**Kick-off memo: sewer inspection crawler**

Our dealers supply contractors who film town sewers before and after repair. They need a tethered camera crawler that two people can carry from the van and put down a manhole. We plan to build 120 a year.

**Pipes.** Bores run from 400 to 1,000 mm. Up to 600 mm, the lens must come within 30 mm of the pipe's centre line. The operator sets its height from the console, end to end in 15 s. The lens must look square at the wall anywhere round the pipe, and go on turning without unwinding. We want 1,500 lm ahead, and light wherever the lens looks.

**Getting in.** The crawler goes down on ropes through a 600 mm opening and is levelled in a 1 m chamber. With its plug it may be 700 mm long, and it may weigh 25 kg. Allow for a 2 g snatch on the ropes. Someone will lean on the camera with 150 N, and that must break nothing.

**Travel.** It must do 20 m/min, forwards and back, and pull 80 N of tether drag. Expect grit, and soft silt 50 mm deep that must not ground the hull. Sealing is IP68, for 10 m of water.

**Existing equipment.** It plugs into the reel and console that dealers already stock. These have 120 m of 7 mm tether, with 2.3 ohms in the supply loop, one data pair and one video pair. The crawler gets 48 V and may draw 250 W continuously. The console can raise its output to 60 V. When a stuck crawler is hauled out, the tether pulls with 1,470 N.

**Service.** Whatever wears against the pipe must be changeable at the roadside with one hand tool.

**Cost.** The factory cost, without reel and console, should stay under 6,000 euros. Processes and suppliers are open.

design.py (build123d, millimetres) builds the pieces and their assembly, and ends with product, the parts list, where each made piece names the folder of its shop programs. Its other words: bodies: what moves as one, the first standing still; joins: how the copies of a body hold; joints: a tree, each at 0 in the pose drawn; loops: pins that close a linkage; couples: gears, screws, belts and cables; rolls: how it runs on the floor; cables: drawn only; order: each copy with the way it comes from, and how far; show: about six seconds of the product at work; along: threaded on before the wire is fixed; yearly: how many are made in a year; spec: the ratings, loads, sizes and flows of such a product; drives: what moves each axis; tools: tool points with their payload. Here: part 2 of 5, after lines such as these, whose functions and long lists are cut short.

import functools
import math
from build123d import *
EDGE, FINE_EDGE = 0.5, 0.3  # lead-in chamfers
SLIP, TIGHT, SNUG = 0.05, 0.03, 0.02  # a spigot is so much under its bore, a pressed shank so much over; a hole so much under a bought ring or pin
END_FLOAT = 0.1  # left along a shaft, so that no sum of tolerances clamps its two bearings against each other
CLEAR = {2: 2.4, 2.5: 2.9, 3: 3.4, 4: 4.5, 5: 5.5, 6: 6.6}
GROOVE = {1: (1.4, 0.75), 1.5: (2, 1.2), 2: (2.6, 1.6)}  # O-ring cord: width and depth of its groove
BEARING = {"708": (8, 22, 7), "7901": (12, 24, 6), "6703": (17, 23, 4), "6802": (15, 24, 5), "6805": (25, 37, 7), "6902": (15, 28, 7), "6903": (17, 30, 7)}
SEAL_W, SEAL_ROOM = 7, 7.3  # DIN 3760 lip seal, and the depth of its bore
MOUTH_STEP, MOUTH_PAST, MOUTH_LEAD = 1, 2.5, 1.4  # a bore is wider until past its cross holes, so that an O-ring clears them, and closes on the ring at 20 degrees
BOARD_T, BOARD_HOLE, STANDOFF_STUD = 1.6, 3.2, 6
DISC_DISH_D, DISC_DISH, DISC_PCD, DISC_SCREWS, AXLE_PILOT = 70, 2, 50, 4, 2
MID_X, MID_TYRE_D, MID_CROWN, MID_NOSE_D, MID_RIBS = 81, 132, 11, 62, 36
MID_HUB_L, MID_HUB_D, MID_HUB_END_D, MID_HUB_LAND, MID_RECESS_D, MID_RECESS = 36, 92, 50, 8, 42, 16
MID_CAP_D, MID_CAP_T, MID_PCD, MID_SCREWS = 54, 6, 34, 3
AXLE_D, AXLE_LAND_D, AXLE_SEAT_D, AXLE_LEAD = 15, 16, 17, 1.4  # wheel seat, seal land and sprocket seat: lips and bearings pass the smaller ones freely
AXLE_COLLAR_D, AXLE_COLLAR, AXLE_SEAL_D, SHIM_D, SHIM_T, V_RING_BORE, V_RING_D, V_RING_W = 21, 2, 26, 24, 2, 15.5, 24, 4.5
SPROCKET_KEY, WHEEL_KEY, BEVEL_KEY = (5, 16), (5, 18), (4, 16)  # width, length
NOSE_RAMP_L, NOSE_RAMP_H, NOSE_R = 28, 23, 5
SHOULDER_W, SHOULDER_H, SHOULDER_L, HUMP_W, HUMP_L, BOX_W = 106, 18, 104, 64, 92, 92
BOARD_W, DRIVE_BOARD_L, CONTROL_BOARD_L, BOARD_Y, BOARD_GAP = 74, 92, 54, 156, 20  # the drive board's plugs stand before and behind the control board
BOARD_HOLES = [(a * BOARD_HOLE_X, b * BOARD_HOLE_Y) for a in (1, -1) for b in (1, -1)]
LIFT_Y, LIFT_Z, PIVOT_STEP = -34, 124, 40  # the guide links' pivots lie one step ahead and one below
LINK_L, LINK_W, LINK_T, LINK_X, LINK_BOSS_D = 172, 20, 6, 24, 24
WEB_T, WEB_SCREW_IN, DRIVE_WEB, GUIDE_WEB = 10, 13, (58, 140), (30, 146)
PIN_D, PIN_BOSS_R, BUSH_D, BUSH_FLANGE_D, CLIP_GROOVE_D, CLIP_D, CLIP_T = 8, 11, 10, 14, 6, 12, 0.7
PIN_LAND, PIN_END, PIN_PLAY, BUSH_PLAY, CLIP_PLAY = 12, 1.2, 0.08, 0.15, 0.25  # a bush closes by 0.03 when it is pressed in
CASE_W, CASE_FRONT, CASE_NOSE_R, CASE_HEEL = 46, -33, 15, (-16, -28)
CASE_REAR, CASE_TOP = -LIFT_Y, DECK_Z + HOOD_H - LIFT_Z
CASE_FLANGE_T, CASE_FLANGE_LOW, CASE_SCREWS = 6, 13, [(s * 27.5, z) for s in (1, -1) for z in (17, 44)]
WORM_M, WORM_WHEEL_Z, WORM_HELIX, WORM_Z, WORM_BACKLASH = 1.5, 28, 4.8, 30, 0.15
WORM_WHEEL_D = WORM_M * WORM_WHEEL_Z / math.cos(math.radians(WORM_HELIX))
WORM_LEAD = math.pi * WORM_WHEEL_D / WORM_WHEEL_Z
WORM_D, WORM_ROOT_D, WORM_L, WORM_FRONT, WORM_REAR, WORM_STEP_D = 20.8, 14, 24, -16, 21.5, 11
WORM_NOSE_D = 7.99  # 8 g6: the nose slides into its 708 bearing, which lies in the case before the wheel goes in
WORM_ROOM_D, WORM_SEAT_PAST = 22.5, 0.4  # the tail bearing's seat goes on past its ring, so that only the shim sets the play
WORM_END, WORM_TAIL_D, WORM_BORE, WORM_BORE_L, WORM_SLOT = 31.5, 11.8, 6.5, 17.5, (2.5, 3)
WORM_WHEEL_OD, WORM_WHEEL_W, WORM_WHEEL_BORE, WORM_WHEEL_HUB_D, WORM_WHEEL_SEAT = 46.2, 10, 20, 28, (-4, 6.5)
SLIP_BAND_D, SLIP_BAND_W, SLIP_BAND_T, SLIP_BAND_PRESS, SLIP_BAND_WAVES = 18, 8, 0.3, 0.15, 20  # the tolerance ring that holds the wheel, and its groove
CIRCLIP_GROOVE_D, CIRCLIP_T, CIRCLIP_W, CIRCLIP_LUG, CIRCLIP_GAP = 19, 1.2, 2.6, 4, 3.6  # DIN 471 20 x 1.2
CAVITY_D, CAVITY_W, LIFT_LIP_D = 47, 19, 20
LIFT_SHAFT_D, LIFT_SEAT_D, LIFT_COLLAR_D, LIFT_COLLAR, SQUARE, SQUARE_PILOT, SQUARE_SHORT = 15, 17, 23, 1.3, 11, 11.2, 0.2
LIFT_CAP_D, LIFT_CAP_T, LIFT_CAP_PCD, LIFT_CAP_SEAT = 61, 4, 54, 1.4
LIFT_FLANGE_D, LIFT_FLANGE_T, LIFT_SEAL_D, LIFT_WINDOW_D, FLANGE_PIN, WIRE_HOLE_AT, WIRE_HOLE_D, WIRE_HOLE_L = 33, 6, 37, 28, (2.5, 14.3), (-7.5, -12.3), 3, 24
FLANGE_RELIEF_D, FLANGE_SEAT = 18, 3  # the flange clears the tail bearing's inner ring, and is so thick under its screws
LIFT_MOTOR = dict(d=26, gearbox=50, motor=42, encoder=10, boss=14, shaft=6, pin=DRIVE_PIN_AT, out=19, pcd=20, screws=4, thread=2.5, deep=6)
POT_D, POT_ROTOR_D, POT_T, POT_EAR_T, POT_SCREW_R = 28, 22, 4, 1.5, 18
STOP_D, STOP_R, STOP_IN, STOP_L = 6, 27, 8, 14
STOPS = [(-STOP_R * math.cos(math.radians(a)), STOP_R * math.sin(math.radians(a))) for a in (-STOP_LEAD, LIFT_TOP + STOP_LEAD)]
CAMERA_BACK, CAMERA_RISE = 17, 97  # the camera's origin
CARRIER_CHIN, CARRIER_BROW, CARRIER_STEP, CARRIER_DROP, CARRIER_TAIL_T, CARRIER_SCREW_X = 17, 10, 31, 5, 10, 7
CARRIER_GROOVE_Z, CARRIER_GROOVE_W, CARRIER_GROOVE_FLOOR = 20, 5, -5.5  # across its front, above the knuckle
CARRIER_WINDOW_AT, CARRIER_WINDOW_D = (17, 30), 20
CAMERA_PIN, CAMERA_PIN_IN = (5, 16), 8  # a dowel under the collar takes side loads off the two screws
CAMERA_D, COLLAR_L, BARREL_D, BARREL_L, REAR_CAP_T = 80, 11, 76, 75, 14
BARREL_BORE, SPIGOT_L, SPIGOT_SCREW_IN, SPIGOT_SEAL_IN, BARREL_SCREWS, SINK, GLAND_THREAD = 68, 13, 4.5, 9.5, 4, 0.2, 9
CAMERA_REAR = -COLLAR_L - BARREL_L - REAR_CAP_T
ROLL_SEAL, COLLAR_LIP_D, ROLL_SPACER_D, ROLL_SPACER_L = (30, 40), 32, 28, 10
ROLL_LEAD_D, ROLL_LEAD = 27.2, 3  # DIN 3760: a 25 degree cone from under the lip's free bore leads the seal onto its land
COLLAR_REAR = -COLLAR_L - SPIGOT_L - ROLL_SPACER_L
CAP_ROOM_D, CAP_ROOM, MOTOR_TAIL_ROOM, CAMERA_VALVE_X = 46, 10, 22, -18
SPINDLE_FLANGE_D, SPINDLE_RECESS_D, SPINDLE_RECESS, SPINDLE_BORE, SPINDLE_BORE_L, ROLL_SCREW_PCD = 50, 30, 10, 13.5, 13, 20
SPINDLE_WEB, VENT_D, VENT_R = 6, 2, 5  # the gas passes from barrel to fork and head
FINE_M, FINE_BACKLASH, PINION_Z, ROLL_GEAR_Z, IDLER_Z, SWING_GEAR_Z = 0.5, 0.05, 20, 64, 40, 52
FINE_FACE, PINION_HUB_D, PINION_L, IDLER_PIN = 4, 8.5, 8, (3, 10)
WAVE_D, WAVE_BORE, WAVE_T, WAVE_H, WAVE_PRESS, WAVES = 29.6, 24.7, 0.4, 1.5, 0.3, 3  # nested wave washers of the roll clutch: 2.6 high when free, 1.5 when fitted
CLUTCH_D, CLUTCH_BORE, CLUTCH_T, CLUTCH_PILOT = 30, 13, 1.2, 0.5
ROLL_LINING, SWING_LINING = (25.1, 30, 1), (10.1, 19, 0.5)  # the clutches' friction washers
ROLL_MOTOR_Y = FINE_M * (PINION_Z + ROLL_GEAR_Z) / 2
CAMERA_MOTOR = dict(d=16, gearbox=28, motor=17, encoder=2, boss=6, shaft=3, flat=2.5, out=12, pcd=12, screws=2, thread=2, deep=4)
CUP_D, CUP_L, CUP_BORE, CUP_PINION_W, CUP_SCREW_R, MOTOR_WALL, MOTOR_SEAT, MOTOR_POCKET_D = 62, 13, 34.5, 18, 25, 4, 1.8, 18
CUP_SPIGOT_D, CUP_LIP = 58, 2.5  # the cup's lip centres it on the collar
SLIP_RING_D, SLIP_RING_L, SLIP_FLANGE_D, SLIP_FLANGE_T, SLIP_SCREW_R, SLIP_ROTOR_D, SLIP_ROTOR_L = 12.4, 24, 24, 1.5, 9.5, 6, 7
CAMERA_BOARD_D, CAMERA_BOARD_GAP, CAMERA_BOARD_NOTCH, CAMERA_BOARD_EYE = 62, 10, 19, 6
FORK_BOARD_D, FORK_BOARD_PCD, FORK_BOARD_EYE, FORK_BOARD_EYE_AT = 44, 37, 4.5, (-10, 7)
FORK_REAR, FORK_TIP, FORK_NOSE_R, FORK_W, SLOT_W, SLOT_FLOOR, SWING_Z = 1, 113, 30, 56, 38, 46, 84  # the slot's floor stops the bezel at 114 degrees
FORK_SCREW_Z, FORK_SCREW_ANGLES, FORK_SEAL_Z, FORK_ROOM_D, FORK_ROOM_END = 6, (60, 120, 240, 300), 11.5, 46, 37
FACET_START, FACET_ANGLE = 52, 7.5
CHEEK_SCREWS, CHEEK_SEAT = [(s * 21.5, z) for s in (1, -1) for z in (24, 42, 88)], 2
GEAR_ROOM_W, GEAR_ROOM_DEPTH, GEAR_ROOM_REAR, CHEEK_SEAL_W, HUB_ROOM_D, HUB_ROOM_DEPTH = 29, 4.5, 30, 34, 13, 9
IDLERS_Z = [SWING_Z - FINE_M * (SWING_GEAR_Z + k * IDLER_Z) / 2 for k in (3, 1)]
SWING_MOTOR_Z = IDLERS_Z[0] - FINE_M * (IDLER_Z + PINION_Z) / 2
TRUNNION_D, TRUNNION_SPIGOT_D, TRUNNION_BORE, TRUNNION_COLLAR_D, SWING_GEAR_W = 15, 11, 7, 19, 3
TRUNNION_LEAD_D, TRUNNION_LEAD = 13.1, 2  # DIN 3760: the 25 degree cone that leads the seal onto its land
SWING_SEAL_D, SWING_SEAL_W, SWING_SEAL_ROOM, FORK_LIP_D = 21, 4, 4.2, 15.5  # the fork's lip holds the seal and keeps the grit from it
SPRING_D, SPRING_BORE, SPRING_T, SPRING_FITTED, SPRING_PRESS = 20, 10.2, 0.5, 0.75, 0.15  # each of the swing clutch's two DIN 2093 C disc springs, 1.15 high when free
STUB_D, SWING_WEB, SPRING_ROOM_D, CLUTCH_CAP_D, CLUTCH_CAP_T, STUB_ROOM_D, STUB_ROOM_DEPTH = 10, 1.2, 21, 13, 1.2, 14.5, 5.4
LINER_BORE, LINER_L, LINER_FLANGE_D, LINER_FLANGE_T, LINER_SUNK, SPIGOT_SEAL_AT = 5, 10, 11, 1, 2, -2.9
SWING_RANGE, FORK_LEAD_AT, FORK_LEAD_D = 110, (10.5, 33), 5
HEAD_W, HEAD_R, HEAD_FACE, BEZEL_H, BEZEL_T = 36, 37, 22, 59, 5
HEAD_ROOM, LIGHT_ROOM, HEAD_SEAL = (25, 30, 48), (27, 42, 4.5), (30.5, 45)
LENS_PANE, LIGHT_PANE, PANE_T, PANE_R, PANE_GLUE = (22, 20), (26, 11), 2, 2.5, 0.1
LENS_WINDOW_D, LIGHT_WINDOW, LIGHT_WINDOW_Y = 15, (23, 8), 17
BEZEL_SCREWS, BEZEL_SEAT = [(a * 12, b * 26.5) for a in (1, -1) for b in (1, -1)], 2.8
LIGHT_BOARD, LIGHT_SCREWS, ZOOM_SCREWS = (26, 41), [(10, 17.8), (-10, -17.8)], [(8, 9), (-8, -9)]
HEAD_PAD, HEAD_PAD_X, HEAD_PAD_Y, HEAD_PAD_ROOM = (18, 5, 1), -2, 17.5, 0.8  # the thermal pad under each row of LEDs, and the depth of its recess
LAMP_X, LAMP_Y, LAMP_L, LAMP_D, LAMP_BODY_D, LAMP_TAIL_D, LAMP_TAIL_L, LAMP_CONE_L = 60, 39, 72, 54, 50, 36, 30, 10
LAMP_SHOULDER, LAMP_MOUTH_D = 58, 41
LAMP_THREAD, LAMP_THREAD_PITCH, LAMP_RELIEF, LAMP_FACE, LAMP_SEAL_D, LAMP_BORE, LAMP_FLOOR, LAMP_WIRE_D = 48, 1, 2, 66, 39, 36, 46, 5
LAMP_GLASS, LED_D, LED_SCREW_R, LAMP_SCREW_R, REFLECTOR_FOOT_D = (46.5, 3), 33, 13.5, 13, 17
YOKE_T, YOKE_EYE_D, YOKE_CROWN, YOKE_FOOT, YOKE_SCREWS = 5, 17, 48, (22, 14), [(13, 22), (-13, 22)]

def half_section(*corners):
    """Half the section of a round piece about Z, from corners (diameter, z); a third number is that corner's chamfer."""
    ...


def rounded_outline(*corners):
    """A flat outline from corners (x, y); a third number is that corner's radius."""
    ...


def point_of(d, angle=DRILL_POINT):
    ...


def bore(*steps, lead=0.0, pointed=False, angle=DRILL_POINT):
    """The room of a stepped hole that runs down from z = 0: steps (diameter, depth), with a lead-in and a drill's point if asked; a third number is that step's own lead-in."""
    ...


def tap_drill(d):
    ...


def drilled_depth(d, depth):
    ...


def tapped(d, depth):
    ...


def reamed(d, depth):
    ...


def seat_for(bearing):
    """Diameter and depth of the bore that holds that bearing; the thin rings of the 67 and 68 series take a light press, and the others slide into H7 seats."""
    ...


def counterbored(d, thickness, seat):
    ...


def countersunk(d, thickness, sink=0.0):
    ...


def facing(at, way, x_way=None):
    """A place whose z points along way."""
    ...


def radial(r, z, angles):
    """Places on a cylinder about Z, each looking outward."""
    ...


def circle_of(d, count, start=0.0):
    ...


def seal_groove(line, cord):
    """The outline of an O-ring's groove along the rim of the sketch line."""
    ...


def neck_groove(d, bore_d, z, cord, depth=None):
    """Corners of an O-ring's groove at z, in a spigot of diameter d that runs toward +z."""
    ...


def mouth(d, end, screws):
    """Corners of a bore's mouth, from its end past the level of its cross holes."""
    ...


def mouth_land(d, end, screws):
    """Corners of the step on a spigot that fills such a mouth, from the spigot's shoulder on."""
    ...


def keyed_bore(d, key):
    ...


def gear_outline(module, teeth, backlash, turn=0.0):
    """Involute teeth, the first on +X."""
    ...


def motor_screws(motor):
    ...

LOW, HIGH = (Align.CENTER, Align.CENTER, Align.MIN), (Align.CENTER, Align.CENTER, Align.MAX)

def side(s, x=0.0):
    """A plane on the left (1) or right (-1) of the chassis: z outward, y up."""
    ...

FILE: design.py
def make_middle_hub():
    with BuildPart() as hub:
        revolve(half_section((MID_RECESS_D, 0, EDGE), (MID_HUB_D, 0, EDGE), (MID_HUB_D, MID_HUB_LAND), (MID_HUB_END_D, MID_HUB_L - 2), (MID_HUB_END_D, MID_HUB_L, FINE_EDGE),
                             (AXLE_D, MID_HUB_L, FINE_EDGE), (AXLE_D, MID_RECESS, EDGE), (MID_RECESS_D, MID_RECESS)), Axis.Z)
        extrude(keyed_bore(AXLE_D, WHEEL_KEY), MID_HUB_L, dir=(0, 0, 1), mode=Mode.SUBTRACT)
        with Locations(*[(x, y, MID_HUB_L) for x, y in circle_of(MID_PCD, MID_SCREWS, 30)]):
            add(tapped(4, 11.5), mode=Mode.SUBTRACT)
    return hub.part


def make_hub_cap():
    with BuildPart() as cap:
        revolve(half_section((AXLE_D, 0, FINE_EDGE), (MID_CAP_D, 0, FINE_EDGE), (MID_CAP_D, MID_CAP_T, 4 * EDGE), (CLEAR[6], MID_CAP_T), (CLEAR[6], AXLE_PILOT), (AXLE_D, AXLE_PILOT)), Axis.Z)
        with Locations(*[(x, y, MID_CAP_T) for x, y in circle_of(MID_PCD, MID_SCREWS, 30)]):
            add(countersunk(4, MID_CAP_T), mode=Mode.SUBTRACT)
    return cap.part


def middle_tyre_section(inset=0.0):
    crown, nose = (MID_TYRE_D / 2 - inset, MID_CROWN), (MID_NOSE_D / 2, MID_HUB_L - inset)
    with BuildSketch(Plane.XZ) as section:
        with BuildLine():
            Polyline(nose, (MID_HUB_END_D / 2, nose[1]), (MID_HUB_END_D / 2, MID_HUB_L - 2), (MID_HUB_D / 2, MID_HUB_LAND), (MID_HUB_D / 2, 0), (crown[0], 0), crown)
            SagittaArc(crown, nose, -4)
        make_face()
    return section.sketch


def make_middle_tyre():
    with BuildSketch(Plane.XZ) as band:
        with Locations((MID_NOSE_D / 2 + 4, -1)):
            Rectangle(MID_TYRE_D / 2, MID_HUB_L + 2, align=Align.MIN)
        with Locations((0, -1)):
            Rectangle(MID_TYRE_D / 2 - 1.5, MID_CROWN, align=Align.MIN, mode=Mode.SUBTRACT)
            Rectangle(MID_HUB_D / 2, MID_HUB_L / 2, align=Align.MIN, mode=Mode.SUBTRACT)
            Rectangle(MID_NOSE_D / 2 + 8, MID_HUB_L - 8, align=Align.MIN, mode=Mode.SUBTRACT)
        add(Plane.XZ.to_local_coords(middle_tyre_section(1.5)), mode=Mode.SUBTRACT)
    with BuildPart() as groove:
        extrude(band.sketch, 1, both=True)
    with BuildPart() as tyre:
        revolve(middle_tyre_section(), Axis.Z)
        with PolarLocations(0, MID_RIBS, 5):
            add(groove.part, mode=Mode.SUBTRACT)
    return tyre.part


# ================================================================ lift
CASE_BACK = facing((0, CASE_REAR, WORM_Z), (0, 1, 0), (-1, 0, 0))  # where the worm's axis leaves the case
CAP_SCREWS = circle_of(LIFT_CAP_PCD, 4, 45)
POT_SCREWS = circle_of(2 * POT_SCREW_R, 2)


def case_seal_groove():
    with BuildSketch(Plane(CASE_BACK)) as groove:
        Circle((LIFT_SEAL_D + GROOVE[1.5][0]) / 2)
        Circle((LIFT_SEAL_D - GROOVE[1.5][0]) / 2, mode=Mode.SUBTRACT)
    return groove.sketch


def make_lift_case():
    half, pin = CASE_W / 2, -PIVOT_STEP
    (seat_d, seat), (front_d, front_w), (rear_d, _) = seat_for("6802"), seat_for("708"), seat_for("7901")
    worm_room = CASE_REAR - WORM_FRONT
    with BuildPart() as case:
        with BuildSketch(Plane.YZ):
            add(rounded_outline((CASE_REAR, CASE_TOP), (CASE_FRONT, CASE_TOP, CASE_NOSE_R), (CASE_FRONT, pin + PIN_BOSS_R, 6.5), (pin, pin + PIN_BOSS_R),
                                (pin, pin - PIN_BOSS_R), (CASE_HEEL[0], pin - PIN_BOSS_R, CASE_NOSE_R), (CASE_REAR, CASE_HEEL[1], NOSE_R)))
            with Locations((pin, pin)):
                Circle(PIN_BOSS_R)
                Circle(PIN_D / 2, mode=Mode.SUBTRACT)
        extrude(amount=half, both=True)
        with Locations((0, CASE_REAR, CASE_TOP)):  # flange to the hood
            Box(HUMP_W, CASE_FLANGE_T, CASE_TOP - CASE_FLANGE_LOW, align=(Align.CENTER, Align.MAX, Align.MAX))
        with Locations(*[CASE_BACK * Pos(x, z - WORM_Z) for x, z in CASE_SCREWS]):
            add(bore((CLEAR[4], CASE_FLANGE_T)), mode=Mode.SUBTRACT)
        with Locations(side(1, half).location):  # room for the worm wheel
            floor = half + CAVITY_W / 2
            add(bore((LIFT_CAP_D + 0.2, LIFT_CAP_T), (CAVITY_D, floor, 0.6), (seat_d, floor + seat, FINE_EDGE), (LIFT_LIP_D, CASE_W)), mode=Mode.SUBTRACT)
            with Locations(*[(x, y, -LIFT_CAP_T) for x, y in CAP_SCREWS]):
                add(tapped(2.5, 5.5), mode=Mode.SUBTRACT)
            with Locations(*[(x, y, -floor) for x, y in POT_SCREWS]):
                add(tapped(2, 4.5), mode=Mode.SUBTRACT)
        with Locations(side(-1, half).location):
            add(bore((AXLE_SEAL_D, SEAL_ROOM), lead=EDGE), mode=Mode.SUBTRACT)
            with Locations(*[(-y, z) for y, z in STOPS]):
                add(reamed(STOP_D - SNUG, STOP_IN), mode=Mode.SUBTRACT)
        with Locations(CASE_BACK):  # the worm, its bearings and the motor's flange
            add(bore((LIFT_FLANGE_D, LIFT_FLANGE_T), (rear_d, CASE_REAR - WORM_REAR + WORM_SEAT_PAST, FINE_EDGE), (WORM_ROOM_D, worm_room), (front_d, worm_room + front_w),
                     (front_d - 2, worm_room + front_w + 1), lead=FINE_EDGE), mode=Mode.SUBTRACT)
            with Locations((0, FLANGE_PIN[1], -LIFT_FLANGE_T)):
                add(reamed(FLANGE_PIN[0] - SNUG, 5), mode=Mode.SUBTRACT)
            with Locations((-WIRE_HOLE_AT[0], WIRE_HOLE_AT[1])):
                add(bore((WIRE_HOLE_D, WIRE_HOLE_L), pointed=True), mode=Mode.SUBTRACT)
        extrude(case_seal_groove(), GROOVE[1.5][1], dir=(0, -1, 0), mode=Mode.SUBTRACT)
    return case.part


LIFT_CAP_L = (CASE_W - CAVITY_W) / 2
LIFT_CAP_SEAL_AT = 6


def make_lift_cap():
    """z runs outward from the wheel's room."""
    spigot, neck, (seat_d, seat) = CAVITY_D - SLIP, LIFT_CAP_L - LIFT_CAP_T, seat_for("6802")
    with BuildPart() as cap:
        revolve(half_section((seat_d, 0, EDGE), (spigot, 0, EDGE), *neck_groove(spigot, CAVITY_D, LIFT_CAP_SEAL_AT, 1.5), (spigot, neck - 1), (spigot - 1, neck - 1), (spigot - 1, neck),
                             (LIFT_CAP_D, neck, FINE_EDGE), (LIFT_CAP_D, LIFT_CAP_L, FINE_EDGE), (AXLE_SEAL_D, LIFT_CAP_L, EDGE), (AXLE_SEAL_D, LIFT_CAP_L - SEAL_ROOM),
                             (LIFT_LIP_D, LIFT_CAP_L - SEAL_ROOM), (LIFT_LIP_D, seat + END_FLOAT), (seat_d, seat + END_FLOAT)), Axis.Z)
        with Locations(*[(x, y, LIFT_CAP_L) for x, y in CAP_SCREWS]):
            add(counterbored(2.5, LIFT_CAP_T, LIFT_CAP_SEAT), mode=Mode.SUBTRACT)
    return cap.part


LIFT_SHAFT_END, LIFT_SHAFT_THREAD = LINK_X + LINK_T - SQUARE_SHORT, 10.5
SLIP_BAND_AT, LIFT_HUB_D = (sum(WORM_WHEEL_SEAT) - SLIP_BAND_W) / 2, WORM_WHEEL_BORE - TIGHT


def make_lift_shaft():
    """The wheel is centred on two lands between collar and circlip, and held only by the tolerance ring in the groove between them.."""
    end, seat, (collar, clip) = LIFT_SHAFT_END, CAVITY_W / 2, WORM_WHEEL_SEAT
    grooves = [corner for d, z, w in ((SLIP_BAND_D, SLIP_BAND_AT, SLIP_BAND_W), (CIRCLIP_GROOVE_D, clip, CIRCLIP_T + 0.1)) for corner in ((LIFT_HUB_D, z), (d, z), (d, z + w), (LIFT_HUB_D, z + w))]
    with BuildPart() as shaft:
        revolve(half_section((0, -end), (LIFT_SHAFT_D, -end, 2 * EDGE), (LIFT_SHAFT_D, -seat), (LIFT_SEAT_D, -seat, FINE_EDGE), (LIFT_SEAT_D, collar - LIFT_COLLAR), (LIFT_COLLAR_D, collar - LIFT_COLLAR),
                             (LIFT_COLLAR_D, collar), (LIFT_HUB_D, collar), *grooves, (LIFT_HUB_D, seat, FINE_EDGE), (LIFT_SHAFT_D, seat), (LIFT_SHAFT_D, end, 2 * EDGE), (0, end)), Axis.Z)
        for way in (1, -1):  # a square for each drive link
            with BuildSketch(Plane(origin=(0, 0, way * LINK_X), z_dir=(0, 0, way))):
                Circle(LIFT_SHAFT_D)
                Rectangle(SQUARE - SLIP, SQUARE - SLIP, mode=Mode.SUBTRACT)
            extrude(amount=LINK_T, mode=Mode.SUBTRACT)
            with Locations(facing((0, 0, way * end), (0, 0, way))):
                add(tapped(5, LIFT_SHAFT_THREAD), mode=Mode.SUBTRACT)
    return shaft.part


WORM_JOURNAL_END = WORM_REAR + BEARING["7901"][2]
WORM_TIP_W = WORM_LEAD / 2 + 0.05 - (2 * WORM_Z - WORM_WHEEL_D - WORM_ROOT_D - 0.1) * math.tan(math.radians(20))  # the groove's width at its root


def make_worm():
    """One start, right hand."""
    half, nose, tail_d = WORM_L / 2, BEARING["708"][2], BEARING["7901"][0]
    root, tip, turns = WORM_ROOT_D / 2 + 0.05, WORM_D / 2 + 0.3, 3
    flare, bevel = (tip - root) * math.tan(math.radians(20)), (WORM_D - WORM_ROOT_D) / 2  # the ends are bevelled to the root, so that no feather edge is left
    with BuildPart() as turn:
        with BuildLine() as path:
            Helix(WORM_LEAD, WORM_LEAD, root)
        with BuildSketch(Plane.XZ):
            Polygon((root, -WORM_TIP_W / 2), (tip, -WORM_TIP_W / 2 - flare), (tip, WORM_TIP_W / 2 + flare), (root, WORM_TIP_W / 2), align=None)
        sweep(path=path.line, is_frenet=True)
    with BuildPart() as worm:
        revolve(half_section((0, WORM_FRONT - nose), (WORM_NOSE_D, WORM_FRONT - nose, EDGE), (WORM_NOSE_D, WORM_FRONT), (WORM_STEP_D, WORM_FRONT), (WORM_STEP_D, WORM_FRONT + 1), (WORM_ROOT_D, WORM_FRONT + 1),
                             (WORM_ROOT_D, -half), (WORM_D, bevel - half), (WORM_D, half - bevel), (WORM_ROOT_D, half), (WORM_ROOT_D, WORM_REAR), (tail_d, WORM_REAR),
                             (tail_d, WORM_JOURNAL_END), (WORM_TAIL_D, WORM_JOURNAL_END + FINE_EDGE), (WORM_TAIL_D, WORM_END, FINE_EDGE), (0, WORM_END)), Axis.Z)
        for k in range(-turns, turns):
            with Locations((0, 0, k * WORM_LEAD)):
                add(turn.part, mode=Mode.SUBTRACT)
        with Locations((0, 0, WORM_END)):
            add(bore((WORM_BORE, WORM_BORE_L), lead=FINE_EDGE, pointed=True), mode=Mode.SUBTRACT)
            Box(WORM_D, *WORM_SLOT, align=HIGH, mode=Mode.SUBTRACT)
    return worm.part


def make_lift_flange():
    """Carries the lift motor on z = 0, and passes the worm's thrust from the tail bearing's shim to the hood."""
    t, pilot = LIFT_FLANGE_T, LIFT_MOTOR["boss"] + 0.1
    with BuildPart() as flange:
        revolve(half_section((pilot, 0, FINE_EDGE), (LIFT_FLANGE_D - SLIP, 0, FINE_EDGE), (LIFT_FLANGE_D - SLIP, t, FINE_EDGE), (FLANGE_RELIEF_D, t),
                             (FLANGE_RELIEF_D, FLANGE_SEAT), (pilot, FLANGE_SEAT)), Axis.Z)
        with Locations(*[(x, y, t) for x, y in motor_screws(LIFT_MOTOR)]):  # the counterbores open into the relief and share its floor
            add(counterbored(2.5, t, FLANGE_SEAT), mode=Mode.SUBTRACT)
        for at, d in (((0, FLANGE_PIN[1]), FLANGE_PIN[0] + 0.1), (WIRE_HOLE_AT, WIRE_HOLE_D)):
            with Locations((*at, t)):
                add(bore((d, t)), mode=Mode.SUBTRACT)
    return flange.part


def web_screws(web):
    return [web[0] + WEB_SCREW_IN, web[1] - WEB_SCREW_IN]


def link_outline(boss_d):
    with BuildSketch() as outline:
        SlotCenterPoint((LINK_L / 2, 0), (LINK_L, 0), LINK_W)
        if boss_d > LINK_W:
            Circle(boss_d / 2)
            fillet(outline.vertices().filter_by(lambda v: 0 < v.X < boss_d), LINK_W)
    return outline.sketch


def link(web, driven):
    """x runs from the lower pivot to the upper; the countersinks face outward."""
    with BuildPart() as bar:
        extrude(link_outline(LINK_BOSS_D if driven else LINK_W), LINK_T, dir=(0, 0, 1))
        with BuildSketch():
            with Locations((LINK_L, 0)):
                Circle(BUSH_D / 2)
            Circle((SQUARE_PILOT if driven else BUSH_D) / 2)
            if driven:
                Rectangle(SQUARE, SQUARE)
        extrude(amount=LINK_T, mode=Mode.SUBTRACT)
        with Locations(*[(x, 0, LINK_T) for x in web_screws(web)]):
            add(countersunk(4, LINK_T), mode=Mode.SUBTRACT)
    return bar.part


def make_drive_link():
    return link(DRIVE_WEB, driven=True)


def make_guide_link():
    return link(GUIDE_WEB, driven=False)


def link_web(web):
    """Ties two links into a frame; x runs along them from the lower pivot, z across."""
    with BuildPart() as plate:
        with BuildSketch(Plane.XZ):
            with Locations((sum(web) / 2, 0)):
                RectangleRounded(web[1] - web[0], 2 * LINK_X, NOSE_R)
        extrude(amount=WEB_T / 2, both=True)
        with Locations(*[facing((x, 0, s * LINK_X), (0, 0, s)) for x in web_screws(web) for s in (1, -1)]):
            add(tapped(4, 11.5), mode=Mode.SUBTRACT)
    return plate.part


def make_drive_web():
    return link_web(DRIVE_WEB)


def make_guide_web():
    return link_web(GUIDE_WEB)


CLIP_AT = LINK_X + LINK_T + CLIP_PLAY
PIN_L = 2 * (CLIP_AT + CLIP_T + SLIP + PIN_END)


def make_pivot_pin():
    """Tight on a short land in its middle, free in the bushes, with a DIN 6799 groove at each end."""
    journal, groove_end = PIN_D - PIN_PLAY, CLIP_AT + CLIP_T + SLIP
    half = [(PIN_D + TIGHT, PIN_LAND / 2), (journal, PIN_LAND / 2 + EDGE), (journal, CLIP_AT), (CLIP_GROOVE_D, CLIP_AT), (CLIP_GROOVE_D, groove_end), (journal, groove_end), (journal, PIN_L / 2, FINE_EDGE), (0, PIN_L / 2)]
    with BuildPart() as pin:
        revolve(half_section(*[(c[0], -c[1], *c[2:]) for c in reversed(half)], *half), Axis.Z)
    return pin.part


def make_pivot_bush():
    flange = CASE_W / 2 - LINK_X + BUSH_PLAY
    with BuildPart() as bush:
        revolve(half_section((PIN_D, flange), (BUSH_FLANGE_D, flange), (BUSH_FLANGE_D, 0), (BUSH_D + TIGHT, 0), (BUSH_D + TIGHT, LINK_T, FINE_EDGE), (PIN_D, LINK_T)), Axis.Z)
    return bush.part


SADDLE_Z = CAMERA_RISE - BARREL_D / 2
CARRIER_END = CAMERA_BACK - CAMERA_REAR
CARRIER_SCREWS = [(s * CARRIER_SCREW_X, CARRIER_END - REAR_CAP_T / 2) for s in (1, -1)]
CAMERA_PIN_AT = (0, CAMERA_BACK + COLLAR_L / 2, SADDLE_Z - CARRIER_DROP - CAMERA_PIN_IN)


def carrier_outline():
    under, slant, brow = SADDLE_Z - CARRIER_TAIL_T, PIN_BOSS_R * math.sqrt(2), SADDLE_Z - CARRIER_DROP
    return rounded_outline((-PIN_BOSS_R, -PIN_BOSS_R - slant, PIN_BOSS_R), (under + slant, under, 6.5), (CARRIER_END, under, 1), (CARRIER_END, SADDLE_Z), (CARRIER_STEP, SADDLE_Z),
                           (CARRIER_STEP - CARRIER_DROP, brow, 6.5), (CARRIER_BROW, brow, NOSE_R), (-PIN_BOSS_R, CARRIER_CHIN, PIN_BOSS_R))


def carrier_groove():
    """Its floor, which runs out on both sides."""
    with BuildSketch(Plane.XZ.offset(-CARRIER_GROOVE_FLOOR)) as floor:
        with Locations((0, CARRIER_GROOVE_Z)):
            SlotCenterToCenter(CASE_W + 2, CARRIER_GROOVE_W)
    return floor.sketch


def make_carrier():
    under = SADDLE_Z - CARRIER_TAIL_T
    with BuildPart() as carrier:
        with BuildSketch(Plane.YZ):
            add(carrier_outline())
            with Locations((0, 0), (PIVOT_STEP, PIVOT_STEP)):
                Circle(PIN_D / 2, mode=Mode.SUBTRACT)
            with Locations(CARRIER_WINDOW_AT):
                Circle(CARRIER_WINDOW_D / 2, mode=Mode.SUBTRACT)
        extrude(amount=CASE_W / 2, both=True)
        extrude(carrier_groove(), PIN_BOSS_R, dir=(0, -1, 0), mode=Mode.SUBTRACT)
        with Locations(*[facing((x, y, under), (0, 0, -1)) for x, y in CARRIER_SCREWS]):  # the heads lie flush, so that the lift folds onto its stop pin and not onto them
            add(countersunk(5, CARRIER_TAIL_T), mode=Mode.SUBTRACT)
        with Locations((*CAMERA_PIN_AT[:2], SADDLE_Z)):
            add(reamed(CAMERA_PIN[0] - SNUG, CARRIER_DROP + CAMERA_PIN_IN), mode=Mode.SUBTRACT)
    return carrier.part


# ================================================================ camera
BARREL_ANGLES = [45 + k * 360 / BARREL_SCREWS for k in range(BARREL_SCREWS)]
BARREL_REAR = -COLLAR_L - BARREL_L
BARREL_SCREWS_Z = (-COLLAR_L - SPIGOT_SCREW_IN, BARREL_REAR + SPIGOT_SCREW_IN)
BARREL_SEALS_Z = (-COLLAR_L - SPIGOT_SEAL_IN, BARREL_REAR + SPIGOT_SEAL_IN)
ROLL_SEAT = COLLAR_REAR + 2 * BEARING["6805"][2] + ROLL_SPACER_L
CUP_SCREWS, CUP_STANDOFFS, SLIP_SCREWS = circle_of(2 * CUP_SCREW_R, 3, 30), circle_of(2 * CUP_SCREW_R, 2), circle_of(2 * SLIP_SCREW_R, 2)
ROLL_SCREWS, FORK_BOARD_SCREWS = circle_of(ROLL_SCREW_PCD, 3), circle_of(FORK_BOARD_PCD, 2)


def make_collar():
    """The bearing housing of the roll axis."""
    spigot, neck, step, (seat_d, _) = BARREL_BORE - SLIP, -COLLAR_L - SPIGOT_L, COLLAR_REAR + CUP_LIP + FINE_EDGE, seat_for("6805")
    with BuildPart() as collar:
        revolve(half_section((seat_d, COLLAR_REAR, EDGE), (CUP_SPIGOT_D - SLIP, COLLAR_REAR, EDGE), (CUP_SPIGOT_D - SLIP, step), (CUP_D, step, FINE_EDGE), (CUP_D, neck),
                             (spigot, neck, 2 * EDGE), *neck_groove(spigot, BARREL_BORE, BARREL_SEALS_Z[0], 1.5),
                             *mouth_land(spigot, -COLLAR_L, BARREL_SCREWS_Z[0])[::-1], (CAMERA_D, -COLLAR_L, 2 * EDGE), (CAMERA_D, 0, EDGE), (ROLL_SEAL[1], 0, EDGE), (ROLL_SEAL[1], -SEAL_ROOM),
                             (COLLAR_LIP_D, -SEAL_ROOM), (COLLAR_LIP_D, ROLL_SEAT), (seat_d, ROLL_SEAT)), Axis.Z)
        with Locations(*radial((BARREL_BORE + MOUTH_STEP) / 2, BARREL_SCREWS_Z[0], BARREL_ANGLES), *[facing((x, y, COLLAR_REAR), (0, 0, -1)) for x, y in CUP_SCREWS]):
            add(tapped(3, 8), mode=Mode.SUBTRACT)
        with Locations(*radial(CAMERA_D / 2, -COLLAR_L / 2, [270])):  # for the carrier's dowel
            add(bore((CAMERA_PIN[0] + 0.1, 6), pointed=True), mode=Mode.SUBTRACT)
    return collar.part

def make_barrel():
    with BuildPart() as barrel:
        revolve(half_section(*mouth(BARREL_BORE, BARREL_REAR, BARREL_SCREWS_Z[1])[::-1], (BARREL_D, BARREL_REAR, FINE_EDGE), (BARREL_D, -COLLAR_L, FINE_EDGE), *mouth(BARREL_BORE, -COLLAR_L, BARREL_SCREWS_Z[0])), Axis.Z)
        with Locations(*[place for z in BARREL_SCREWS_Z for place in radial(BARREL_D / 2, z, BARREL_ANGLES)]):
            add(countersunk(3, BARREL_D - BARREL_BORE, SINK), mode=Mode.SUBTRACT)
    return barrel.part


def make_rear_cap():
    spigot, front = BARREL_BORE - SLIP, BARREL_REAR + SPIGOT_L
    with BuildPart() as cap:
        revolve(half_section((12, CAMERA_REAR), (CAMERA_D, CAMERA_REAR, 2 * EDGE), (CAMERA_D, BARREL_REAR, 2 * EDGE), *mouth_land(spigot, BARREL_REAR, BARREL_SCREWS_Z[1]),
                             *neck_groove(spigot, BARREL_BORE, BARREL_SEALS_Z[1], 1.5), (spigot, front, 2 * EDGE), (CAP_ROOM_D, front, EDGE), (CAP_ROOM_D, front - CAP_ROOM),
                             (tap_drill(12), front - CAP_ROOM), (tap_drill(12), CAMERA_REAR + GLAND_THREAD), (12, CAMERA_REAR + GLAND_THREAD)), Axis.Z)
        with Locations((0, -BARREL_D / 2, BARREL_REAR)):  # the flat that sits on the carrier
            Box(CAMERA_D, CAMERA_D, REAR_CAP_T, align=(Align.CENTER, Align.MAX, Align.MAX), mode=Mode.SUBTRACT)
        with Locations(*[facing((x, -BARREL_D / 2, CAMERA_BACK - y), (0, -1, 0)) for x, y in CARRIER_SCREWS]):
            add(tapped(5, 11.5), mode=Mode.SUBTRACT)
        with Locations(*radial((BARREL_BORE + MOUTH_STEP) / 2, BARREL_SCREWS_Z[1], BARREL_ANGLES)):
            add(tapped(3, 8), mode=Mode.SUBTRACT)
        with Locations(*[facing((x, y, CAMERA_REAR), (0, 0, -1)) for x, y in YOKE_SCREWS]):
            add(tapped(4, 8.5), mode=Mode.SUBTRACT)
        with Locations((0, ROLL_MOTOR_Y, front)):  # room for the roll motor's tail
            add(bore((MOTOR_POCKET_D, MOTOR_TAIL_ROOM)), mode=Mode.SUBTRACT)
        with Locations((CAMERA_VALVE_X, 0, front)):  # for the fill valve
            add(bore((8, front - CAMERA_REAR)), mode=Mode.SUBTRACT)
    return cap.part


ROLL_GEAR_AT = COLLAR_REAR - ROLL_LINING[2] - FINE_FACE
SPINDLE_END, WAVE_STACK = ROLL_GEAR_AT + CLUTCH_PILOT, WAVE_H + (WAVES - 1) * WAVE_T
CLUTCH_AT = ROLL_GEAR_AT - WAVE_STACK - CLUTCH_T
SPINDLE_FRONT, SPINDLE_WEB_AT = FORK_REAR + SPIGOT_L, COLLAR_REAR + SPINDLE_BORE_L


def make_spindle():
    """Hollow, for the slip ring."""
    flange, front, journal, web = SPINDLE_FLANGE_D - SLIP, SPINDLE_FRONT, BEARING["6805"][0], SPINDLE_WEB_AT + SPINDLE_WEB
    with BuildPart() as spindle:
        revolve(half_section((SPINDLE_BORE, SPINDLE_END, FINE_EDGE), (journal - SLIP, SPINDLE_END, FINE_EDGE), (journal - SLIP, COLLAR_REAR), (journal, COLLAR_REAR + FINE_EDGE),
                             (journal, ROLL_SEAT), (ROLL_LEAD_D, ROLL_SEAT), (ROLL_SEAL[0], ROLL_SEAT + ROLL_LEAD), (ROLL_SEAL[0], FORK_REAR), *mouth_land(flange, FORK_REAR, FORK_SCREW_Z),
                             *neck_groove(flange, SPINDLE_FLANGE_D, FORK_SEAL_Z, 1.5), (flange, front, EDGE), (SPINDLE_RECESS_D, front, EDGE), (SPINDLE_RECESS_D, front - SPINDLE_RECESS),
                             (SPINDLE_BORE, front - SPINDLE_RECESS, EDGE), (SPINDLE_BORE, web), (SLIP_ROTOR_D + 0.1, web), (SLIP_ROTOR_D + 0.1, SPINDLE_WEB_AT), (SPINDLE_BORE, SPINDLE_WEB_AT)), Axis.Z)
        with Locations((0, -VENT_R, web)):
            add(bore((VENT_D, SPINDLE_WEB)), mode=Mode.SUBTRACT)
        with Locations(*radial((SPINDLE_FLANGE_D + MOUTH_STEP) / 2, FORK_SCREW_Z, FORK_SCREW_ANGLES)):
            add(tapped(3, 7), mode=Mode.SUBTRACT)
        with Locations(*[facing((x, y, SPINDLE_END), (0, 0, -1)) for x, y in ROLL_SCREWS]):
            add(tapped(2.5, 5.5), mode=Mode.SUBTRACT)
        with Locations(*[(x, y, front) for x, y in FORK_BOARD_SCREWS]):
            add(tapped(2, 4.5), mode=Mode.SUBTRACT)
    return spindle.part


def make_roll_spacer():
    """Sets the roll bearings 17 apart."""
    return ring(BEARING["6805"][0] + SLIP, ROLL_SPACER_D, ROLL_SPACER_L, FINE_EDGE)


def make_roll_gear():
    """Free on the spindle: 135 N of spring press its friction washer on the bearing's inner ring, and it slips at 0.9 N m.."""
    with BuildPart() as gear:
        extrude(gear_outline(FINE_M, ROLL_GEAR_Z, FINE_BACKLASH), FINE_FACE, dir=(0, 0, 1))
        with Locations((0, 0, FINE_FACE)):
            add(bore((BEARING["6805"][0], FINE_FACE), lead=FINE_EDGE), mode=Mode.SUBTRACT)
    return gear.part


def make_clutch_plate():
    """Its boss seats on the spindle's end, and its flange holds the wave washers at their working height."""
    boss, length = WAVE_BORE - 0.2, SPINDLE_END - CLUTCH_AT
    with BuildPart() as plate:
        revolve(half_section((CLUTCH_BORE, 0), (CLUTCH_D, 0, FINE_EDGE), (CLUTCH_D, CLUTCH_T), (boss, CLUTCH_T), (boss, length, FINE_EDGE), (CLUTCH_BORE, length)), Axis.Z)
        with Locations(*[facing((x, y, 0), (0, 0, -1)) for x, y in ROLL_SCREWS]):
            add(countersunk(2.5, length), mode=Mode.SUBTRACT)
    return plate.part


PINION_SCREW_AT = (FINE_FACE + PINION_L) / 2


def make_pinion():
    """For the roll motor and the swing motor."""
    with BuildPart() as pinion:
        extrude(gear_outline(FINE_M, PINION_Z, FINE_BACKLASH), FINE_FACE, dir=(0, 0, 1))
        with Locations((0, 0, FINE_FACE)):
            Cylinder(PINION_HUB_D / 2, PINION_L - FINE_FACE, align=LOW)
        Cylinder(CAMERA_MOTOR["shaft"] / 2, PINION_L, align=LOW, mode=Mode.SUBTRACT)
        with Locations(*radial(PINION_HUB_D / 2, PINION_SCREW_AT, [0])):
            add(bore((2, PINION_HUB_D / 2)), mode=Mode.SUBTRACT)
    return pinion.part


def make_idler():
    with BuildPart() as idler:
        extrude(gear_outline(FINE_M, IDLER_Z, FINE_BACKLASH), FINE_FACE, dir=(0, 0, 1))
        Cylinder((IDLER_PIN[0] + SLIP) / 2, FINE_FACE, align=LOW, mode=Mode.SUBTRACT)
    return idler.part


def make_gear_cup():
    """Holds the bearings in the collar and carries roll motor, slip ring and board on z = 0."""
    with BuildPart() as cup:
        revolve(half_section((SLIP_RING_D + 0.1, 0), (CUP_D, 0, EDGE), (CUP_D, CUP_L + CUP_LIP, FINE_EDGE), (CUP_SPIGOT_D, CUP_L + CUP_LIP, FINE_EDGE), (CUP_SPIGOT_D, CUP_L),
                             (CUP_BORE, CUP_L), (CUP_BORE, MOTOR_WALL), (SLIP_RING_D + 0.1, MOTOR_WALL)), Axis.Z)
        with Locations((0, 0, MOTOR_WALL)):  # open to the rim, for the key to reach the pinion's screw
            Box(CUP_PINION_W, CUP_D, CUP_L, align=(Align.CENTER, Align.MIN, Align.MIN), mode=Mode.SUBTRACT)
        with Locations((0, ROLL_MOTOR_Y, MOTOR_WALL)):
            add(bore((CAMERA_MOTOR["boss"] + 0.1, MOTOR_WALL)), mode=Mode.SUBTRACT)
            with Locations(*motor_screws(CAMERA_MOTOR)):
                add(counterbored(2, MOTOR_WALL, MOTOR_SEAT), mode=Mode.SUBTRACT)
        with Locations(*[(x, y, CUP_L) for x, y in CUP_SCREWS]):
            add(bore((CLEAR[3], CUP_L)), mode=Mode.SUBTRACT)
        with Locations(*[facing((x, y, 0), (0, 0, -1)) for x, y in CUP_STANDOFFS]):
            add(tapped(3, 7), mode=Mode.SUBTRACT)
        with Locations(*[(x, y, MOTOR_WALL) for x, y in SLIP_SCREWS]):
            add(bore((2, MOTOR_WALL)), mode=Mode.SUBTRACT)
    return cup.part


def fork_section():
    """Fork and cheeks together: a cylinder with a round nose."""
    return Plane.XZ * rounded_outline((0, FORK_REAR), (CAMERA_D / 2, FORK_REAR), (CAMERA_D / 2, FORK_TIP, FORK_NOSE_R), (0, FORK_TIP))


def fork_side(s, x=FORK_W / 2):
    """A plane on the fork's left (1) or right (-1): z outward, y along the camera."""
    return Plane(origin=(s * x, 0, 0), x_dir=(0, s, 0), z_dir=(s, 0, 0))


def gear_room(width):
    with BuildSketch() as room:
        with Locations((0, (GEAR_ROOM_REAR + SWING_Z) / 2)):
            SlotCenterToCenter(SWING_Z - GEAR_ROOM_REAR, width, rotation=90)
    return room.sketch


SWING_MOTOR_X = FORK_W / 2 - MOTOR_WALL
IDLER_PIN_IN = IDLER_PIN[1] - FINE_FACE - 0.2


def fork_blank():
    with BuildPart() as blank:
        revolve(fork_section(), Axis.Z)
        revolve(half_section((0, FORK_REAR), (SPINDLE_FLANGE_D + MOUTH_STEP + 2 * EDGE, FORK_REAR), (SPINDLE_FLANGE_D + MOUTH_STEP, FORK_REAR + EDGE), *mouth(SPINDLE_FLANGE_D, FORK_REAR, FORK_SCREW_Z)[1:],
                             (SPINDLE_FLANGE_D, SPINDLE_FRONT), (FORK_ROOM_D, SPINDLE_FRONT), (FORK_ROOM_D, FORK_ROOM_END), (0, FORK_ROOM_END)), Axis.Z, mode=Mode.SUBTRACT)  # the spindle's seat and the swing motor's room
    return blank.part


def make_fork():
    seat_d, seat = seat_for("6703")
    with BuildPart() as fork:
        add(fork_blank())
        Box(FORK_W, CAMERA_D + 2, FORK_TIP + 1, align=LOW, mode=Mode.INTERSECT)
        with Locations((0, 0, SLOT_FLOOR)):
            Box(SLOT_W, CAMERA_D + 2, FORK_TIP, align=LOW, mode=Mode.SUBTRACT)
        with Locations(*radial(CAMERA_D / 2, FORK_SCREW_Z, FORK_SCREW_ANGLES)):
            add(countersunk(3, (CAMERA_D - SPINDLE_FLANGE_D) / 2 + 1, SINK), mode=Mode.SUBTRACT)
        for s in (1, -1):
            extrude(fork_side(s) * seal_groove(gear_room(CHEEK_SEAL_W), 1.5), GROOVE[1.5][1], dir=(-s, 0, 0), mode=Mode.SUBTRACT)
            with Locations(fork_side(s).location):
                with Locations(*CHEEK_SCREWS):
                    add(tapped(2.5, 5), mode=Mode.SUBTRACT)
                with Locations((0, SWING_Z)):
                    add(bore((seat_d, seat), (SWING_SEAL_D, seat + SWING_SEAL_ROOM, FINE_EDGE), (FORK_LIP_D, (FORK_W - SLOT_W) / 2), lead=FINE_EDGE), mode=Mode.SUBTRACT)
        with Locations(fork_side(-1).location * Pos(0, SWING_MOTOR_Z)):  # the motor goes in from the right
            add(bore((MOTOR_POCKET_D, FORK_W - MOTOR_WALL)), mode=Mode.SUBTRACT)
        with Locations(fork_side(-1).location * Pos(*FORK_LEAD_AT)):  # for the head's leads
            add(bore((FORK_LEAD_D, (FORK_W - FORK_ROOM_D) / 2 + FORK_LEAD_D)), mode=Mode.SUBTRACT)
        with Locations(fork_side(1).location):
            with Locations((0, SWING_MOTOR_Z)):
                add(bore((CAMERA_MOTOR["boss"] + 0.1, MOTOR_WALL)), mode=Mode.SUBTRACT)
                with Locations(*motor_screws(CAMERA_MOTOR)):
                    add(counterbored(2, MOTOR_WALL, MOTOR_SEAT), mode=Mode.SUBTRACT)
            with Locations(*[(0, z) for z in IDLERS_Z]):
                add(reamed(IDLER_PIN[0] - SNUG, IDLER_PIN_IN), mode=Mode.SUBTRACT)
    return fork.part


def make_cheek():
    """Covers the swing gears on the left and the head's leads on the right."""
    face, depth = fork_side(1), (CAMERA_D - FORK_W) / 2
    with BuildPart() as cheek:
        revolve(fork_section(), Axis.Z)
        split(bisect_by=face, keep=Keep.TOP)
        split(bisect_by=Plane(origin=(CAMERA_D / 2, 0, FACET_START), z_dir=(polar(1, FACET_ANGLE)[0], 0, polar(1, FACET_ANGLE)[1])), keep=Keep.BOTTOM)
        extrude(face * gear_room(GEAR_ROOM_W), GEAR_ROOM_DEPTH, dir=(1, 0, 0), mode=Mode.SUBTRACT)
        for z, d, room in ((SWING_MOTOR_Z, HUB_ROOM_D, HUB_ROOM_DEPTH), (SWING_Z, STUB_ROOM_D, STUB_ROOM_DEPTH)):
            with Locations(face.location * Pos(0, z)):
                Cylinder(d / 2, room, align=LOW, mode=Mode.SUBTRACT)
        with Locations(*[face.location * Pos(x, y, depth) for x, y in CHEEK_SCREWS]):
            add(counterbored(2.5, depth, CHEEK_SEAT), mode=Mode.SUBTRACT)
    return cheek.part


TRUNNION_IN, TRUNNION_OUT = (HEAD_ROOM[0] - HEAD_W) / 2, (FORK_W - HEAD_W) / 2
CLUTCH_FACE, LINER_AT = TRUNNION_OUT + EDGE, TRUNNION_OUT + 1 - LINER_SUNK - LINER_FLANGE_T
SWING_GEAR_AT = CLUTCH_FACE + SWING_LINING[2]
STUB_END, STUB_THREAD, CLUTCH_CAP_L = SWING_GEAR_AT + SWING_WEB, 7, 2 * SPRING_FITTED + CLUTCH_CAP_T
TRUNNION_SEAT_D, TRUNNION_SEAT_AT = BEARING["6703"][0], TRUNNION_OUT - BEARING["6703"][2]


def trunnion_corners(collar):
    """z runs outward from the head's side: a pressed spigot with an O-ring of its own, the seal's hardened and ground land, and the bearing's seat."""
    spigot = TRUNNION_SPIGOT_D + TIGHT
    return [(spigot, TRUNNION_IN, FINE_EDGE), *neck_groove(spigot, TRUNNION_SPIGOT_D, SPIGOT_SEAL_AT, 1), (spigot, 0), (TRUNNION_LEAD_D, 0), (TRUNNION_D, TRUNNION_LEAD),
            (TRUNNION_D, TRUNNION_SEAT_AT), (TRUNNION_SEAT_D, TRUNNION_SEAT_AT, FINE_EDGE), (TRUNNION_SEAT_D, collar), (TRUNNION_COLLAR_D, collar)]


def trunnion_journals(collar):
    """Diameter and ends of the seal's land, the bearing's seat and the spigot on each side of its groove."""
    spigot, half = TRUNNION_SPIGOT_D + TIGHT, GROOVE[1][0] / 2
    return [(TRUNNION_D, TRUNNION_LEAD, TRUNNION_SEAT_AT), (TRUNNION_SEAT_D, TRUNNION_SEAT_AT + FINE_EDGE, collar), (spigot, TRUNNION_IN + FINE_EDGE, SPIGOT_SEAL_AT - half), (spigot, SPIGOT_SEAL_AT + half, 0)]


def make_gear_trunnion():
    """The left trunnion."""
    with BuildPart() as trunnion:
        revolve(half_section((0, TRUNNION_IN), *trunnion_corners(TRUNNION_OUT), (TRUNNION_COLLAR_D, CLUTCH_FACE), (STUB_D - SLIP, CLUTCH_FACE), (STUB_D - SLIP, STUB_END), (0, STUB_END)), Axis.Z)
        with Locations((0, 0, STUB_END)):
            add(tapped(4, STUB_THREAD), mode=Mode.SUBTRACT)
    return trunnion.part


def make_swing_gear():
    """Free on the stub: 240 N of spring press its friction washer on the trunnion's collar, and it slips at 0.8 N m."""
    with BuildPart() as gear:
        extrude(gear_outline(FINE_M, SWING_GEAR_Z, FINE_BACKLASH), SWING_GEAR_W, dir=(0, 0, 1))
        with Locations((0, 0, SWING_GEAR_W)):
            add(bore((SPRING_ROOM_D, SWING_GEAR_W - SWING_WEB), (STUB_D, SWING_GEAR_W)), mode=Mode.SUBTRACT)
    return gear.part


def make_clutch_cap():
    """Its boss seats on the stub and guides the disc springs, and its flange holds them 0.5 short of flat."""
    boss, under = STUB_D - SLIP, CLUTCH_CAP_L - CLUTCH_CAP_T
    with BuildPart() as cap:
        revolve(half_section((0, 0), (boss, 0, FINE_EDGE), (boss, under), (CLUTCH_CAP_D, under), (CLUTCH_CAP_D, CLUTCH_CAP_L, FINE_EDGE), (0, CLUTCH_CAP_L)), Axis.Z)
        with Locations((0, 0, CLUTCH_CAP_L)):
            add(countersunk(4, CLUTCH_CAP_L), mode=Mode.SUBTRACT)
    return cap.part


def make_lead_trunnion():
    """The right trunnion, hollow for the head's leads, which twist in a plastic liner."""
    recess = LINER_FLANGE_D + 0.5
    with BuildPart() as trunnion:
        revolve(half_section((TRUNNION_BORE, TRUNNION_IN, EDGE), *trunnion_corners(TRUNNION_OUT + END_FLOAT), (TRUNNION_COLLAR_D, TRUNNION_OUT + 1),
                             (recess, TRUNNION_OUT + 1, 2 * EDGE), (recess, LINER_AT), (TRUNNION_BORE, LINER_AT, FINE_EDGE)), Axis.Z)
    return trunnion.part


LIGHT_FLOOR = HEAD_FACE - LIGHT_ROOM[2]


def head_seal_line():
    with BuildSketch() as line:
        RectangleRounded(*HEAD_SEAL, 4)
    return line.sketch


HEAD_PADS = [(s * HEAD_PAD_X, s * HEAD_PAD_Y) for s in (1, -1)]


def pad_recess(s):
    """In the upper (1) or lower (-1) ledge, open to the zoom module's room; the light board seats on both sides of it."""
    with BuildSketch() as recess:
        with Locations((s * HEAD_PAD_X, s * (HEAD_PAD_Y - HEAD_PAD[1] / 2))):
            RectangleRounded(HEAD_PAD[0] + 2 * EDGE, 2 * (HEAD_PAD[1] + EDGE), 2.5)
    return recess.sketch


def make_head():
    with BuildPart() as head:
        Cylinder(HEAD_R, HEAD_W, rotation=(0, 90, 0))
        split(bisect_by=Plane.XY.offset(HEAD_FACE), keep=Keep.BOTTOM)
        for (w, h, depth), r in ((HEAD_ROOM, 5.5), (LIGHT_ROOM, 2.5)):  # for the zoom module with its plugs, and the light board
            with BuildSketch(Plane.XY.offset(HEAD_FACE)):
                RectangleRounded(w, h, r)
            extrude(amount=-depth, mode=Mode.SUBTRACT)
        for s in (1, -1):  # for the thermal pads
            extrude(Plane.XY.offset(LIGHT_FLOOR) * pad_recess(s), HEAD_PAD_ROOM, dir=(0, 0, -1), mode=Mode.SUBTRACT)
        extrude(Plane.XY.offset(HEAD_FACE) * seal_groove(head_seal_line(), 1), GROOVE[1][1], dir=(0, 0, -1), mode=Mode.SUBTRACT)
        with Locations(*[fork_side(s, HEAD_W / 2).location for s in (1, -1)]):
            add(bore((TRUNNION_SPIGOT_D, HEAD_W / 2), lead=EDGE), mode=Mode.SUBTRACT)
        with Locations(*[(x, y, HEAD_FACE) for x, y in BEZEL_SCREWS], *[(x, y, LIGHT_FLOOR) for x, y in LIGHT_SCREWS]):
            add(tapped(2, 4.5), mode=Mode.SUBTRACT)
    return head.part


LIGHT_WINDOWS = [(0, LIGHT_WINDOW_Y), (0, -LIGHT_WINDOW_Y)]


def make_head_bezel():
    """The lens and each row of LEDs have a pane of their own, bonded in flush."""
    with BuildPart() as bezel:
        with BuildSketch():
            RectangleRounded(HEAD_W, BEZEL_H, 2)
            Circle(LENS_WINDOW_D / 2, mode=Mode.SUBTRACT)
            with Locations(*LIGHT_WINDOWS):
                RectangleRounded(*LIGHT_WINDOW, PANE_R, mode=Mode.SUBTRACT)
        extrude(amount=BEZEL_T)
        with BuildSketch(Plane.XY.offset(BEZEL_T)):
            RectangleRounded(*LENS_PANE, PANE_R)
            with Locations(*LIGHT_WINDOWS):
                RectangleRounded(*LIGHT_PANE, PANE_R)
        extrude(amount=-PANE_T, mode=Mode.SUBTRACT)
        with Locations(*[(x, y, BEZEL_T) for x, y in BEZEL_SCREWS]):
            add(counterbored(2, BEZEL_T, BEZEL_SEAT), mode=Mode.SUBTRACT)
    return bezel.part


# ================================================================ lamps
LAMP_SCREWS, LED_SCREWS = circle_of(2 * LAMP_SCREW_R, 2, 90), circle_of(2 * LED_SCREW_R, 2, 90)
LAMP_THREAD_END, GLASS_FLOAT = LAMP_FACE - GROOVE[1.5][1], 0.3  # the glass floats on its O-ring
BEZEL_THREAD_END = LAMP_FACE + 0.5


def make_lamp_body():
    neck, gland = LAMP_THREAD - 1.6 * LAMP_THREAD_PITCH, drilled_depth(12, GLAND_THREAD)
    with BuildPart() as body:
        revolve(half_section((12, 0), (LAMP_TAIL_D, 0, EDGE), (LAMP_TAIL_D, LAMP_TAIL_L), (LAMP_BODY_D, LAMP_TAIL_L + LAMP_CONE_L), (LAMP_BODY_D, LAMP_SHOULDER),
                             (neck, LAMP_SHOULDER), (neck, LAMP_SHOULDER + LAMP_RELIEF), (LAMP_THREAD, LAMP_SHOULDER + LAMP_RELIEF), (LAMP_THREAD, LAMP_THREAD_END, EDGE),
                             (LAMP_SEAL_D, LAMP_THREAD_END), (LAMP_SEAL_D, LAMP_FACE - GLASS_FLOAT), (LAMP_BORE, LAMP_FACE - GLASS_FLOAT), (LAMP_BORE, LAMP_FLOOR), (LAMP_WIRE_D, LAMP_FLOOR),
                             (LAMP_WIRE_D, gland + point_of(tap_drill(12) - LAMP_WIRE_D)), (tap_drill(12), gland), (tap_drill(12), GLAND_THREAD), (12, GLAND_THREAD)), Axis.Z)
        with Locations(*[facing((x, y, 0), (0, 0, -1)) for x, y in LAMP_SCREWS]):
            add(tapped(3, 8), mode=Mode.SUBTRACT)
        with Locations(*[(x, y, LAMP_FLOOR) for x, y in LED_SCREWS]):
            add(tapped(2.5, 5.5), mode=Mode.SUBTRACT)
    return body.part


def make_lamp_bezel():
    """Screws on M48 x 1 as far as the body's shoulder, where the glass squeezes its O-ring by a fifth."""
    core, lip = LAMP_THREAD - LAMP_THREAD_PITCH, LAMP_FACE + LAMP_GLASS[1]
    with BuildPart() as bezel:
        revolve(half_section((LAMP_THREAD, LAMP_SHOULDER), (LAMP_D, LAMP_SHOULDER, 2 * EDGE), (LAMP_D, LAMP_L, 3 * EDGE), (LAMP_MOUTH_D, LAMP_L, 4 * EDGE), (LAMP_MOUTH_D, lip),
                             (core, lip), (core, BEZEL_THREAD_END), (LAMP_THREAD, BEZEL_THREAD_END)), Axis.Z)
    return bezel.part


def yoke_outline():
    with BuildSketch() as outline:
        with BuildLine():
            Polyline((LAMP_X, LAMP_Y), (LAMP_X, LAMP_Y - 6), (YOKE_FOOT[0] + 14, LAMP_Y - 11), YOKE_FOOT, (-YOKE_FOOT[0], YOKE_FOOT[1]), (-YOKE_FOOT[0] - 14, LAMP_Y - 11), (-LAMP_X, LAMP_Y - 6), (-LAMP_X, LAMP_Y))
            ThreePointArc((-LAMP_X, LAMP_Y), (0, YOKE_CROWN), (LAMP_X, LAMP_Y))
        make_face()
        with Locations((LAMP_X, LAMP_Y), (-LAMP_X, LAMP_Y)):
            Circle(LAMP_TAIL_D / 2)
        fillet(outline.vertices().filter_by(lambda v: abs(v.X) < LAMP_X), 4)
    return outline.sketch


YOKE_LAMP_SCREWS = [(s * LAMP_X + x, LAMP_Y + y) for s in (1, -1) for x, y in LAMP_SCREWS]


def make_lamp_yoke():
    with BuildPart() as yoke:
        extrude(yoke_outline(), YOKE_T, dir=(0, 0, 1))
        for places, d in (([(LAMP_X, LAMP_Y), (-LAMP_X, LAMP_Y)], YOKE_EYE_D), (YOKE_LAMP_SCREWS, CLEAR[3]), (YOKE_SCREWS, CLEAR[4])):
            with Locations(*places):
                Cylinder(d / 2, YOKE_T, align=LOW, mode=Mode.SUBTRACT)
    return yoke.part


# ================================================================ circuit boards; their parts stand on +z
def hood_board(length):
    with BuildPart() as board:
        with BuildSketch():
            RectangleRounded(BOARD_W, length, 3)
            with Locations(*BOARD_HOLES):
                Circle(BOARD_HOLE / 2, mode=Mode.SUBTRACT)
        extrude(amount=BOARD_T)
    return board.part


def make_drive_board():
    return hood_board(DRIVE_BOARD_L)


def make_control_board():
    return hood_board(CONTROL_BOARD_L)


def make_camera_board():
    with BuildPart() as board:
        with BuildSketch():
            Circle(CAMERA_BOARD_D / 2)
            with Locations((0, ROLL_MOTOR_Y + CAMERA_BOARD_D / 4)):  # passes the roll motor
                SlotCenterToCenter(CAMERA_BOARD_D / 2 + 8, CAMERA_BOARD_NOTCH, rotation=90, mode=Mode.SUBTRACT)
            Circle(CAMERA_BOARD_EYE / 2, mode=Mode.SUBTRACT)
            with Locations(*CUP_STANDOFFS):
                Circle(BOARD_HOLE / 2, mode=Mode.SUBTRACT)
        extrude(amount=BOARD_T)
    return board.part
